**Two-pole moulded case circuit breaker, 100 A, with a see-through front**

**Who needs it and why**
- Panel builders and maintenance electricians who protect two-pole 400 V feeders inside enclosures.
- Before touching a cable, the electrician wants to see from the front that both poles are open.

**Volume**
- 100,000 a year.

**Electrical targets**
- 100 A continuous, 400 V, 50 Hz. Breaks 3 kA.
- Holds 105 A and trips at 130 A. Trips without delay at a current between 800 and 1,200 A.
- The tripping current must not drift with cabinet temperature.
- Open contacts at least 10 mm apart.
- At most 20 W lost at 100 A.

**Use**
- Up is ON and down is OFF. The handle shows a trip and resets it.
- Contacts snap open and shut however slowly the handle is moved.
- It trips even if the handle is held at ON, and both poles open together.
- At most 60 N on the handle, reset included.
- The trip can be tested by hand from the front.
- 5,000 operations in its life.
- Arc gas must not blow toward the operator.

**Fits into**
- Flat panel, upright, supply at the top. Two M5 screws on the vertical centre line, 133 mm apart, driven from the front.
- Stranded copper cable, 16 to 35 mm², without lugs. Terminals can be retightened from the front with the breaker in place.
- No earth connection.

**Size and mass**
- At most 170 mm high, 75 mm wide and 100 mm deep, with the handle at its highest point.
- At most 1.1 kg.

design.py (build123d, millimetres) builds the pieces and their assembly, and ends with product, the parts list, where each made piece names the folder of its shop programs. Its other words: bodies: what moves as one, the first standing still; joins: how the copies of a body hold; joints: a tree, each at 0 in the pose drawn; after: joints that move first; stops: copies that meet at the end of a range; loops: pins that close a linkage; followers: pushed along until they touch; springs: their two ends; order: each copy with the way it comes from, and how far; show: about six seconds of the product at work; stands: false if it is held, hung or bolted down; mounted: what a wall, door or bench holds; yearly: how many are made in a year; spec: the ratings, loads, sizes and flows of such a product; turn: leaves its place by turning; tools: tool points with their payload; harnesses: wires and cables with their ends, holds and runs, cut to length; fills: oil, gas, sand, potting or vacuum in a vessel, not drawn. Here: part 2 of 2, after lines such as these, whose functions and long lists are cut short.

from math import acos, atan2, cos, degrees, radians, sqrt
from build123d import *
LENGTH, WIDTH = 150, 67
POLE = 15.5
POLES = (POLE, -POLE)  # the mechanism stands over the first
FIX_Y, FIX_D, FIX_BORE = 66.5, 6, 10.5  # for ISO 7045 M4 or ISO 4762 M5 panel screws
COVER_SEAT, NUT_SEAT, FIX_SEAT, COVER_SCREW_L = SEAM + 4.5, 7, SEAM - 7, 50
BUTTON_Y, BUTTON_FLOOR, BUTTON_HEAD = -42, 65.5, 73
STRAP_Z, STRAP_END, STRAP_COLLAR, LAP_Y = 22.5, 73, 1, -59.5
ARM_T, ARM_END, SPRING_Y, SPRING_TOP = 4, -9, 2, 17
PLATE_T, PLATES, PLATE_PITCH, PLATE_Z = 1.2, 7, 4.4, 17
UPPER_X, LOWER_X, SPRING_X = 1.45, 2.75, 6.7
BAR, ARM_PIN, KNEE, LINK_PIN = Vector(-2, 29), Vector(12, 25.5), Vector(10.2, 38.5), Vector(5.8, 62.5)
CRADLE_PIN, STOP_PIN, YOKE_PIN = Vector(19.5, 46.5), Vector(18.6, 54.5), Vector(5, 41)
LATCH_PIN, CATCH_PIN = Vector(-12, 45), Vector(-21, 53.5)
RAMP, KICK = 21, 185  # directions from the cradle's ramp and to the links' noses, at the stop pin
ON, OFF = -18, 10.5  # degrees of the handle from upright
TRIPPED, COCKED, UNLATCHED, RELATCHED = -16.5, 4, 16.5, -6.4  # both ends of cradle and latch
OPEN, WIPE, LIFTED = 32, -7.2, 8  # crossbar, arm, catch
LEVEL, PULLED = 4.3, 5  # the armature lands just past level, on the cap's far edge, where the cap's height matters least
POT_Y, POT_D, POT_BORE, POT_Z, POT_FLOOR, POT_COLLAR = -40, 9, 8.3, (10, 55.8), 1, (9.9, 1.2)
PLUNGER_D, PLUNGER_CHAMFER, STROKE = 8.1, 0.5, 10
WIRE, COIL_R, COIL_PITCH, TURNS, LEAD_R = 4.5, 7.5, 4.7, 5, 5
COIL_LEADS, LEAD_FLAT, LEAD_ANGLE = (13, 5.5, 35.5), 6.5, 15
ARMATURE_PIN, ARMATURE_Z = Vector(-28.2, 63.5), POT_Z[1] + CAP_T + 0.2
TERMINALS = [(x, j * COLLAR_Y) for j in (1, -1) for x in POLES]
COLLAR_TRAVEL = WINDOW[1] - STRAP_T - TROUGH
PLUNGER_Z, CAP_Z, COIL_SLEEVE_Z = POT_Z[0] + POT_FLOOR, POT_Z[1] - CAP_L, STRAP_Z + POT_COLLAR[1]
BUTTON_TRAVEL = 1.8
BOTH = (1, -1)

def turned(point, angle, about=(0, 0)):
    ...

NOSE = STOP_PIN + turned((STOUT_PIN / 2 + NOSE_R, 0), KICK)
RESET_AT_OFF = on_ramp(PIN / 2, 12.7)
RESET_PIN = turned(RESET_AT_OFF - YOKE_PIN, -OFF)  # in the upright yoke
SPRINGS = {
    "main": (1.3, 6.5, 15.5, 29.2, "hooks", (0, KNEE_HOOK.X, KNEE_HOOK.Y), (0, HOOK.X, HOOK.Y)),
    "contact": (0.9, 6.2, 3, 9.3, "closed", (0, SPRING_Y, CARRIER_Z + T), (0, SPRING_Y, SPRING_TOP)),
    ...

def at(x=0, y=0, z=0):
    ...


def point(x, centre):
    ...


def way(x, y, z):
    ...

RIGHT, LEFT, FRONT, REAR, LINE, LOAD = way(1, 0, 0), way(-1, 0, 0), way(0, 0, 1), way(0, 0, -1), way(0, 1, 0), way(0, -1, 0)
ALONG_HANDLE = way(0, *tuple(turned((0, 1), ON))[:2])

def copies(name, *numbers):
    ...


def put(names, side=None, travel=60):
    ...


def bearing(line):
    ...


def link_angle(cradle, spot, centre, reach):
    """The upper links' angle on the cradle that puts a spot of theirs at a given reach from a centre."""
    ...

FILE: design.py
def fold(cradle):
    """With the contacts wide open."""
    return link_angle(cradle, KNEE, turned(ARM_PIN, OPEN, BAR), (KNEE - ARM_PIN).length)


def kick(cradle):
    """With the noses on the stop pin."""
    return link_angle(cradle, NOSE, STOP_PIN, (NOSE - STOP_PIN).length)


def swing(cradle):
    """The handle's travel from ON when its reset pin lies on the cradle's ramp."""
    pin = turned(turned(RESET_AT_OFF, cradle, CRADLE_PIN) - YOKE_PIN, -RAMP - cradle)
    return RAMP + cradle + degrees(acos(pin.X / RESET_PIN.length)) - bearing(RESET_PIN) - ON


def hinge(name, on, x, centre, low, high, **more):
    return {"name": name, "type": "hinge", "on": on, "moves": name, "at": point(x, centre), "axis": RIGHT, "range": [low, high], **more}


def sprung(name, number, x, first, second):
    start, end = (tuple((at(x) * Pos(seat)).position) for seat in SPRINGS[name][-2:])
    return {"copy": f"{name.capitalize()} spring-{number}", "from": [first, start], "to": [second, end]}


def move(seconds, **joints):
    return {"move": {name.replace("_", " "): value for name, value in joints.items()}, "seconds": seconds}


def made(material, finish, *names, **more):
    return {name: {"folder": name.lower().replace(" ", "_"), "material": material, "finish": finish, **more} for name in names}


def chute(n):
    return copies("Arc plate", *range((n - 1) * PLATES + 1, n * PLATES + 1)), copies("Chute cheek", 2 * n - 1, 2 * n)


def pole_joins(n):
    plates, cheeks = chute(n)
    brazed = [("Fixed tip", "Line strap"), ("Arc runner", "Line strap"), ("Moving tip", "Contact arm"), ("Coil", "Load strap")]
    pairs = [*[(a, b, "solder") for a, b in brazed],  # silver braze, heated between electrodes
             ("Dashpot tube", "Magnet frame", "solder"),  # soft solder, while the tube is empty and dry
             ("Dashpot tube", "Pole cap", "crimp"), ("Coil sleeve", "Dashpot tube", "glue"),
             ("Arm pin", "Carrier", "stake"), ("Armature pin", "Magnet frame", "stake")]
    return [*[[f"{a}-{n}", f"{b}-{n}", how] for a, b, how in pairs], ["Crossbar-1", f"Carrier-{n}", "overmould"],
            *[[plate, cheek, "stake"] for plate in plates for cheek in cheeks]]


def contact_steps(n, *between):
    return [{"group": f"arm {n}", "steps": [put(f"Contact arm-{n}"), put(f"Moving tip-{n}", REAR)]},
            put(f"@arm {n}", LINE), put(f"Contact spring-{n}", LOAD), *between, {"put": [f"Arm pin-{n}"], "path": [way(-13, 0, 0), way(0, 0, -40)]}]


def pole_steps(n):
    plates, cheeks = chute(n)
    groups = {
        "line": [put(f"Line strap-{n}"), put(f"Fixed tip-{n}", FRONT), put(f"Arc runner-{n}", FRONT),
                 put(f"Terminal collar-{n}", LINE), put(f"Terminal screw-{n}", FRONT)],
        "coil": [put(f"Coil-{n}"), put(f"Load strap-{n}", REAR)],
        "cap": [put(f"Pole cap-{n}"), put(f"Dashpot seal-{n}", REAR)],
        # Filled and capped cold under vacuum, then leak-tested and timed before it gets its coil
        "dashpot": [put(f"Magnet frame-{n}"), put(f"Dashpot tube-{n}", FRONT), put(f"Plunger-{n}", FRONT),
                    put(f"Plunger spring-{n}", FRONT), put(f"@cap {n}", FRONT)],
        "trip unit": [put(f"@dashpot {n}"), put(f"Coil sleeve-{n}", FRONT), put(f"@coil {n}", FRONT),
                      put(f"Armature-{n}", LINE), put(f"Armature pin-{n}", LEFT), put(f"Return spring-{n}", LEFT),
                      put(f"Terminal collar-{2 + n}", LOAD), put(f"Terminal screw-{2 + n}", FRONT)],
        "chute": [put(cheeks[0]), put(plates, LEFT), put(cheeks[1], LEFT)],
    }
    return [{"group": f"{name} {n}", "steps": steps} for name, steps in groups.items()]


def braid(n, x):
    """Fine copper, resistance-welded to the arm's tail and the coil's lead."""
    def spot(*place):
        return tuple((at(x) * Pos(place)).position)

    return {"name": f"Braid {n}", "after": f"@trip unit {n}",
            "ends": {"arm": {"on": f"Contact arm-{n}", "by": "weld", "at": spot(0, ARM_END, 19), "out": way(-0.8, -0.6, 0)},
                     "coil": {"on": f"Coil-{n}", "by": "weld", "at": spot(COIL_R - WIRE / 2, POT_Y + COIL_LEADS[1] + LEAD_R, 14.5), "out": LEFT}},
            "runs": [["arm", 42, spot(-8, -20, 13), "coil"]],
            "wires": [[f"Pole {n}", "arm.1", "coil.1", "6 mm2 PTFE flex brown", 100 / 3]] * 3}


NUMBERED, CLAMPS = list(enumerate(POLES, 1)), dict(enumerate(TERMINALS, 1))
STRAPS = copies("Line strap", 1, 2) + copies("Load strap", 1, 2)
RELEASED = {"catch": LIFTED, "latch": UNLATCHED}
PRESSED_HOME = {"cradle": COCKED, "latch": RELATCHED, "upper links": fold(COCKED)}
TRIP = [move(0.1, **RELEASED), *[move(0.05, cradle=lift, upper_links=kick(lift)) for lift in (-3, -7, -12)],
        move(0.05, cradle=TRIPPED, upper_links=fold(TRIPPED)), move(0.15, handle=swing(TRIPPED), latch=9, catch=5.8)]
RESETTING = [*[move(0.15, handle=swing(lift), cradle=lift, upper_links=fold(lift)) for lift in (-12, -8, -4, 0, COCKED)],
             move(0.05, latch=RELATCHED), move(0.05, catch=0), move(0.2, handle=OFF - ON, cradle=0, upper_links=fold(0), latch=0)]
SWITCH_OFF = [move(0.5, handle=23), move(0.15, handle=OFF - ON, upper_links=fold(0), cradle=0), move(0.4, handle=OFF - ON)]
SWITCH_ON = [move(0.5, handle=10), move(0.15, handle=0, upper_links=0, cradle=0)]
product = {
    "name": "Two-pole moulded case circuit breaker, 100 A",
    "yearly": 100000,
    "pieces": {
        **made("BMC", "#222b35 plastic", "Base"),
        **made("PC V0", "clear", "Cover"),
        **made("phenolic laminate", "#70380a plastic", "Rear sheet"),
        **made("kraft paper", "#a04e06 plastic", "Tracking label"),
        **made("polyester film", "white plastic", "Rating label", "Seal label"),
        **made("bakelite", "black plastic", "Handle"),
        **made("PC V0", "#e02a1c plastic", "Test button"),
        **made("BMC", "white plastic", "Crossbar"),
        **made("PBT-GF30 V0", "white plastic", "Trip bar", set=True),
        **made("copper ETP", "silver", "Line strap", "Load strap", "Contact arm"),
        **made("copper ETP", "copper", "Coil"),
        **made("silver contact AgSnO2", "silver", "Fixed tip", "Moving tip"),
        **made("insulation winding", "#d8cba8 plastic", "Coil sleeve"),
        **made("mild steel S235", "zinc steel", "Frame", "Cradle sleeve"),
        **made("steel C45", "zinc steel", "Yoke", "Upper link"),
        **made("steel DC01", "zinc steel", "Lower link", "Arm spacer", "Armature", "Carrier", "Terminal collar"),
        **made("steel DC01", "blackened steel", "Latch", "Catch"),
        **made("steel DC01", "copper", "Arc runner"),
        **made("steel DC01", "tin", "Magnet frame"),
        **made("steel DC01", "zinc steel", "Arc plate", set=True),
        **made("steel C45", "blackened steel", "Cradle"),
        **made("bolt steel 23MnB4", "zinc steel", "Frame pin", "Reset pin", "Arm pin", "Armature pin", "Link pin", "Yoke stud", set=True),
        **made("cold-heading steel C10C", "zinc steel", "Cradle pin", set=True),
        **made("cold-heading steel C10C", "tin", "Pole cap"),
        **made("cold-heading steel C10C", "steel", "Plunger"),
        **made("bolt steel 23MnB4", "zinc steel", "Knee pin"),
        **made("brass C260", "brass", "Dashpot tube", set=True),
        **made("vulcanised fibre", "#a3282a plastic", "Chute cheek", "Vent baffle"),
        **made("spring steel", "steel", *[f"{name.capitalize()} spring" for name in SPRINGS]),
        "Cover screw": {"bought": "DIN 7985 M3x50 pan head screw", "finish": "brass", "material": "steel", "grams": 2.7,  # tightened to 0.25 N m
                        "threads": [{"male": True, "d": 3, "pitch": 0.5, "from": [0, 0, 0], "to": [0, 0, -COVER_SCREW_L]}]},
        "Cover washer": {"bought": "ISO7089 M3"},
        "Cover nut": {"bought": "ISO10511 M3"},
        "Rear screw": {"bought": "ISO7045 M4x8"},
        "Frame screw": {"bought": "ISO7045 M4x6"},
        "Line screw": {"bought": "ISO7045 M4x6"},
        "Dashpot seal": {"bought": "ORING 6.5x1", "material": "rubber FKM"},
        "Spring washer": {"bought": "DIN137 M4"},
        "Terminal screw": {"bought": "ISO7045 M6x16"},
        "Button clip": {"bought": "DIN6799 3.2"},
    },
    "bodies": {  # knee pin, sleeves and spacers are free to turn, and the handle has play on its tab
        "case": ["Base-1"],
        "handle": ["Yoke-1", "Handle-1", "Reset pin-1"],
        "cradle": ["Cradle-1"],
        "upper links": ["Upper link-1", "Upper link-2", "Link pin-1", "Knee pin-1"],
        "lower links": ["Lower link-1", "Lower link-2"],
        "crossbar": ["Crossbar-1", *[f"{name}-{n}" for name in ("Carrier", "Arm pin", "Arm spacer") for n in (1, 2)]],
        "latch": ["Latch-1"],
        "catch": ["Catch-1", "Trip bar-1"],
        "button": ["Test button-1", "Button clip-1"],
        **{f"arm {n}": [f"Contact arm-{n}", f"Moving tip-{n}"] for n in (1, 2)},
        **{f"armature {n}": [f"Armature-{n}"] for n in (1, 2)},
        **{f"plunger {n}": [f"Plunger-{n}"] for n in (1, 2)},
        **{f"{name} {n}": [f"Terminal {name}-{n}"] for name in ("collar", "screw") for n in CLAMPS},
    },
    "joins": [
        ["Rear sheet-1", "Base-1", "glue"], ["Rating label-1", "Cover-1", "glue"],
        ["Seal label-1", "Base-1", "glue"], ["Seal label-1", "Cover-1", "glue"],
        ["Tracking label-1", "Rear sheet-1", "glue"],
        ["Reset pin-1", "Yoke-1", "stake"], ["Trip bar-1", "Catch-1", "stake"],
        *[["Link pin-1", link, "stake"] for link in copies("Upper link", 1, 2)],
        *[[pin, "Frame-1", "stake"] for pin in copies("Frame pin", 1, 2) + copies("Cradle pin", 1, 2) + copies("Yoke stud", 1, 2)],
        *pole_joins(1), *pole_joins(2),
    ],
    "joints": [
        *[{"name": f"plunger {n}", "type": "slide", "on": "case", "moves": f"plunger {n}", "at": point(x, (POT_Y, PLUNGER_Z)),
           "axis": FRONT, "range": [0, STROKE]} for n, x in NUMBERED],
        # Past OFF the handle drives cradle and links together; none reaches that end of its range alone
        hinge("handle", "case", POLE, YOKE_PIN, 0, swing(COCKED), after=PRESSED_HOME),
        hinge("catch", "case", POLE, CATCH_PIN, 0, LIFTED),
        hinge("latch", "case", POLE, LATCH_PIN, RELATCHED, UNLATCHED, holds_by=["Catch-1", "Latch-1"],
              after={"catch": LIFTED, "handle": swing(COCKED), "cradle": COCKED, "upper links": fold(COCKED)}),
        hinge("cradle", "case", POLE, CRADLE_PIN, TRIPPED, COCKED, holds_by=["Latch-1", "Cradle-1"],
              after=RELEASED | {"upper links": fold(TRIPPED)}),
        hinge("upper links", "cradle", POLE, LINK_PIN, fold(COCKED), 0, after={"handle": OFF - ON, "cradle": 0}),
        hinge("crossbar", "case", POLE, BAR, 0, OPEN),
        hinge("lower links", "crossbar", POLE, ARM_PIN, 0, 31.5),
        *[hinge(f"arm {n}", "crossbar", x, ARM_PIN, WIPE, 0) for n, x in NUMBERED],
        *[hinge(f"armature {n}", "case", x, ARMATURE_PIN, 0, PULLED, after=RELEASED) for n, x in NUMBERED],
        {"name": "button", "type": "slide", "on": "case", "moves": "button", "at": point(-POLE, (BUTTON_Y, BUTTON_FLOOR)),
         "axis": REAR, "range": [0, BUTTON_TRAVEL], "after": RELEASED | {"armature 2": PULLED}},
        *[{"name": f"collar {n}", "type": "slide", "on": "case", "moves": f"collar {n}", "at": point(x, (y, STRAP_Z)),
           "axis": REAR, "range": [0, COLLAR_TRAVEL]} for n, (x, y) in CLAMPS.items()],
        *[{"name": f"screw {n}", "type": "screw", "on": f"collar {n}", "moves": f"screw {n}", "at": point(x, (y, STRAP_Z)),
           "axis": FRONT, "pitch": 1, "range": [0, 360 * int(COLLAR_TRAVEL)]} for n, (x, y) in CLAMPS.items()],
    ],
    "loops": [{"between": ["upper links", "lower links"], "at": point(POLE, KNEE), "axis": RIGHT}],
    "followers": [*[{"joint": f"arm {n}", "between": [f"Moving tip-{n}", f"Fixed tip-{n}"], "toward": -1} for n in (1, 2)],
                  # The screwdriver's push keeps each screw on its strap, and so lowers the collar
                  *[{"joint": f"collar {n}", "between": [f"Terminal screw-{n}", strap], "toward": 1} for n, strap in zip(CLAMPS, STRAPS)]],
    "stops": [
        {"joint": "handle", "at": 0, "between": ["Yoke-1", "Cradle pin-2"]},
        {"joint": "handle", "at": swing(COCKED), "between": ["Handle-1", "Cover-1"]},
        {"joint": "upper links", "at": 0, "between": ["Upper link-1", "Cradle pin-2"]},
        {"joint": "upper links", "at": fold(0), "between": ["Carrier-1", "Cradle sleeve-1"]},
        {"joint": "latch", "at": UNLATCHED, "between": ["Latch-1", "Catch-1"]},
        {"joint": "latch", "at": RELATCHED, "between": ["Latch-1", "Cradle-1"]},
        {"joint": "catch", "at": 0, "between": ["Catch-1", "Frame pin-1"]},
        {"joint": "cradle", "at": TRIPPED, "between": ["Cradle-1", "Cradle pin-2"]},
        {"joint": "catch", "at": LIFTED, "between": ["Catch-1", "Frame pin-1"]},
        *[{"joint": f"collar {n}", "at": value, "between": [f"Terminal collar-{n}", strap]} for value in (0, COLLAR_TRAVEL)
          for n, strap in zip(CLAMPS, STRAPS)],
        {"joint": "button", "at": 0, "between": ["Button clip-1", "Cover-1"]},
        {"joint": "button", "at": BUTTON_TRAVEL, "between": ["Test button-1", "Armature-2"]},
        *[{"joint": f"{joint} {n}", "at": value, "between": [f"{joint.capitalize()}-{n}", f"{other}-{n}"]} for n in (1, 2)
          for joint, value, other in (("plunger", 0, "Dashpot tube"), ("plunger", STROKE, "Pole cap"),
                                      ("armature", 0, "Load strap"), ("armature", PULLED, "Pole cap"))],
    ],
    "springs": [
        sprung("button", 1, -POLE, "case", "button"), sprung("latch", 1, POLE, "catch", "latch"),
        *[sprung("main", n, POLE + i * SPRING_X, "upper links", "handle") for n, i in enumerate(BOTH, 1)],
        *[sprung(name, n, x, first, f"{second} {n}") for n, x in NUMBERED
          for name, first, second in (("contact", "crossbar", "arm"), ("return", "case", "armature"))],
        *[sprung("plunger", n, x, f"plunger {n}", "case") for n, x in NUMBERED],
    ],
    "harnesses": [braid(n, x) for n, x in NUMBERED],
    "fills": [{"in": f"Dashpot tube-{n}", "of": "silicone oil", "litres": 0.00063} for n in (1, 2)],  # 500 cSt
    "order": [  # drawn ON; the mechanism is built tripped, where its springs are shortest
        put("Base-1"), *pole_steps(1), *pole_steps(2),
        {"group": "toggle", "steps": [put("Upper link-1"), put(["Link pin-1", "Knee pin-1"], LEFT), put("Cradle-1", LEFT),
                                      put("Upper link-2", LEFT), put("Lower link-1", RIGHT), put("Lower link-2", LEFT)]},
        {"group": "contacts", "steps": [put(copies("Carrier", 1, 2)), put("Crossbar-1", LEFT), *contact_steps(1, put("@toggle", FRONT)),
                                        *contact_steps(2, put(copies("Arm spacer", 1, 2), FRONT))]},
        {"group": "catch", "steps": [put("Catch-1"), put("Trip bar-1", REAR)]},
        {"group": "yoke", "steps": [put("Yoke-1"), put("Reset pin-1", LEFT)]},
        {"group": "mechanism", "steps": [
            put("Frame-1"), put("Yoke stud-1", LEFT, 8), put("Yoke stud-2", RIGHT, 8),
            {"put": ["@contacts"], "path": [way(-1.75, 0, 0), way(0, -70, 0)]},
            put(copies("Cradle sleeve", 1, 2), LINE), put(copies("Cradle pin", 1, 2), LEFT),
            {"put": ["@yoke"], "from": FRONT, "travel": 60, "turn": {"at": point(POLE, YOKE_PIN), "axis": RIGHT, "angle": -ON}},
            put(copies("Main spring", 1, 2), LOAD), put("Latch-1", LOAD), put("Latch spring-1", LOAD),
            {"put": ["@catch"], "path": [way(0, 0, -2), way(0, -30, 0)]}, put(copies("Frame pin", 1, 2), LEFT), put("Handle-1", ALONG_HANDLE)]},
        {"group": "works", "steps": [put("@mechanism"), put("@trip unit 1", LOAD), put("@trip unit 2", LOAD)]},
        put("@line 1", FRONT), put("@line 2", FRONT), put(copies("Spring washer", 1, 2), REAR), put(copies("Line screw", 1, 2), REAR),
        put("@chute 1", FRONT), put("@chute 2", FRONT), put(copies("Vent baffle", 1, 2), FRONT), put("@works", FRONT),
        put(copies("Spring washer", 3, 4, 5, 6), REAR), put(copies("Rear screw", 1, 2) + copies("Frame screw", 1, 2), REAR),
        {"group": "cover", "steps": [put("Cover-1"), put("Button spring-1", FRONT), put("Test button-1", FRONT),
                                     {"put": ["Button clip-1"], "path": [way(-7, 0, 0), way(0, 0, -40)]}]},
        put("@cover", FRONT), put(copies("Cover nut", 1, 2), REAR), put(copies("Cover washer", 1, 2), FRONT), put(copies("Cover screw", 1, 2), FRONT, 80),
        put("Rear sheet-1", REAR), put("Tracking label-1", REAR), put("Rating label-1", FRONT), put("Seal label-1", LEFT),
    ],
    "show": [
        *SWITCH_OFF, *[move(1, **{f"screw {n}": 360 * turns for n in CLAMPS}) for turns in (9, 0)], *SWITCH_ON,
        move(1.2, plunger_1=STROKE, plunger_2=STROKE), move(0.15, armature_1=PULLED, armature_2=PULLED, catch=5.6), *TRIP,  # overload
        move(0.8, plunger_1=0, plunger_2=0, armature_1=0, armature_2=0), *RESETTING, *SWITCH_ON,
        move(0.5, button=BUTTON_TRAVEL, armature_2=PULLED, catch=5.6), *TRIP,  # test
        move(0.4, button=0, armature_2=0), *RESETTING, *SWITCH_ON,
    ],
    "stands": False,
    "mounted": ["Base-1"],
    "spec": {"volts": 400, "amps": 100, "hz": 50, "ka": 3, "watts_lost": 14, "size": [WIDTH, 87.5, LENGTH], "grams": 950,
             "mates": [["Base-1", f"holes {2 * FIX_Y:g}"], *[[collar, "cable 35 mm2"] for collar in copies("Terminal collar", 1, 2, 3, 4)]],
             "swap": {"pull": FRONT, "grip": "Cover-1", "release": "two panel screws and four terminal screws", "live": False, "tools": True},
             "loads": [{"joint": "handle", "newtons": 70}]},
}
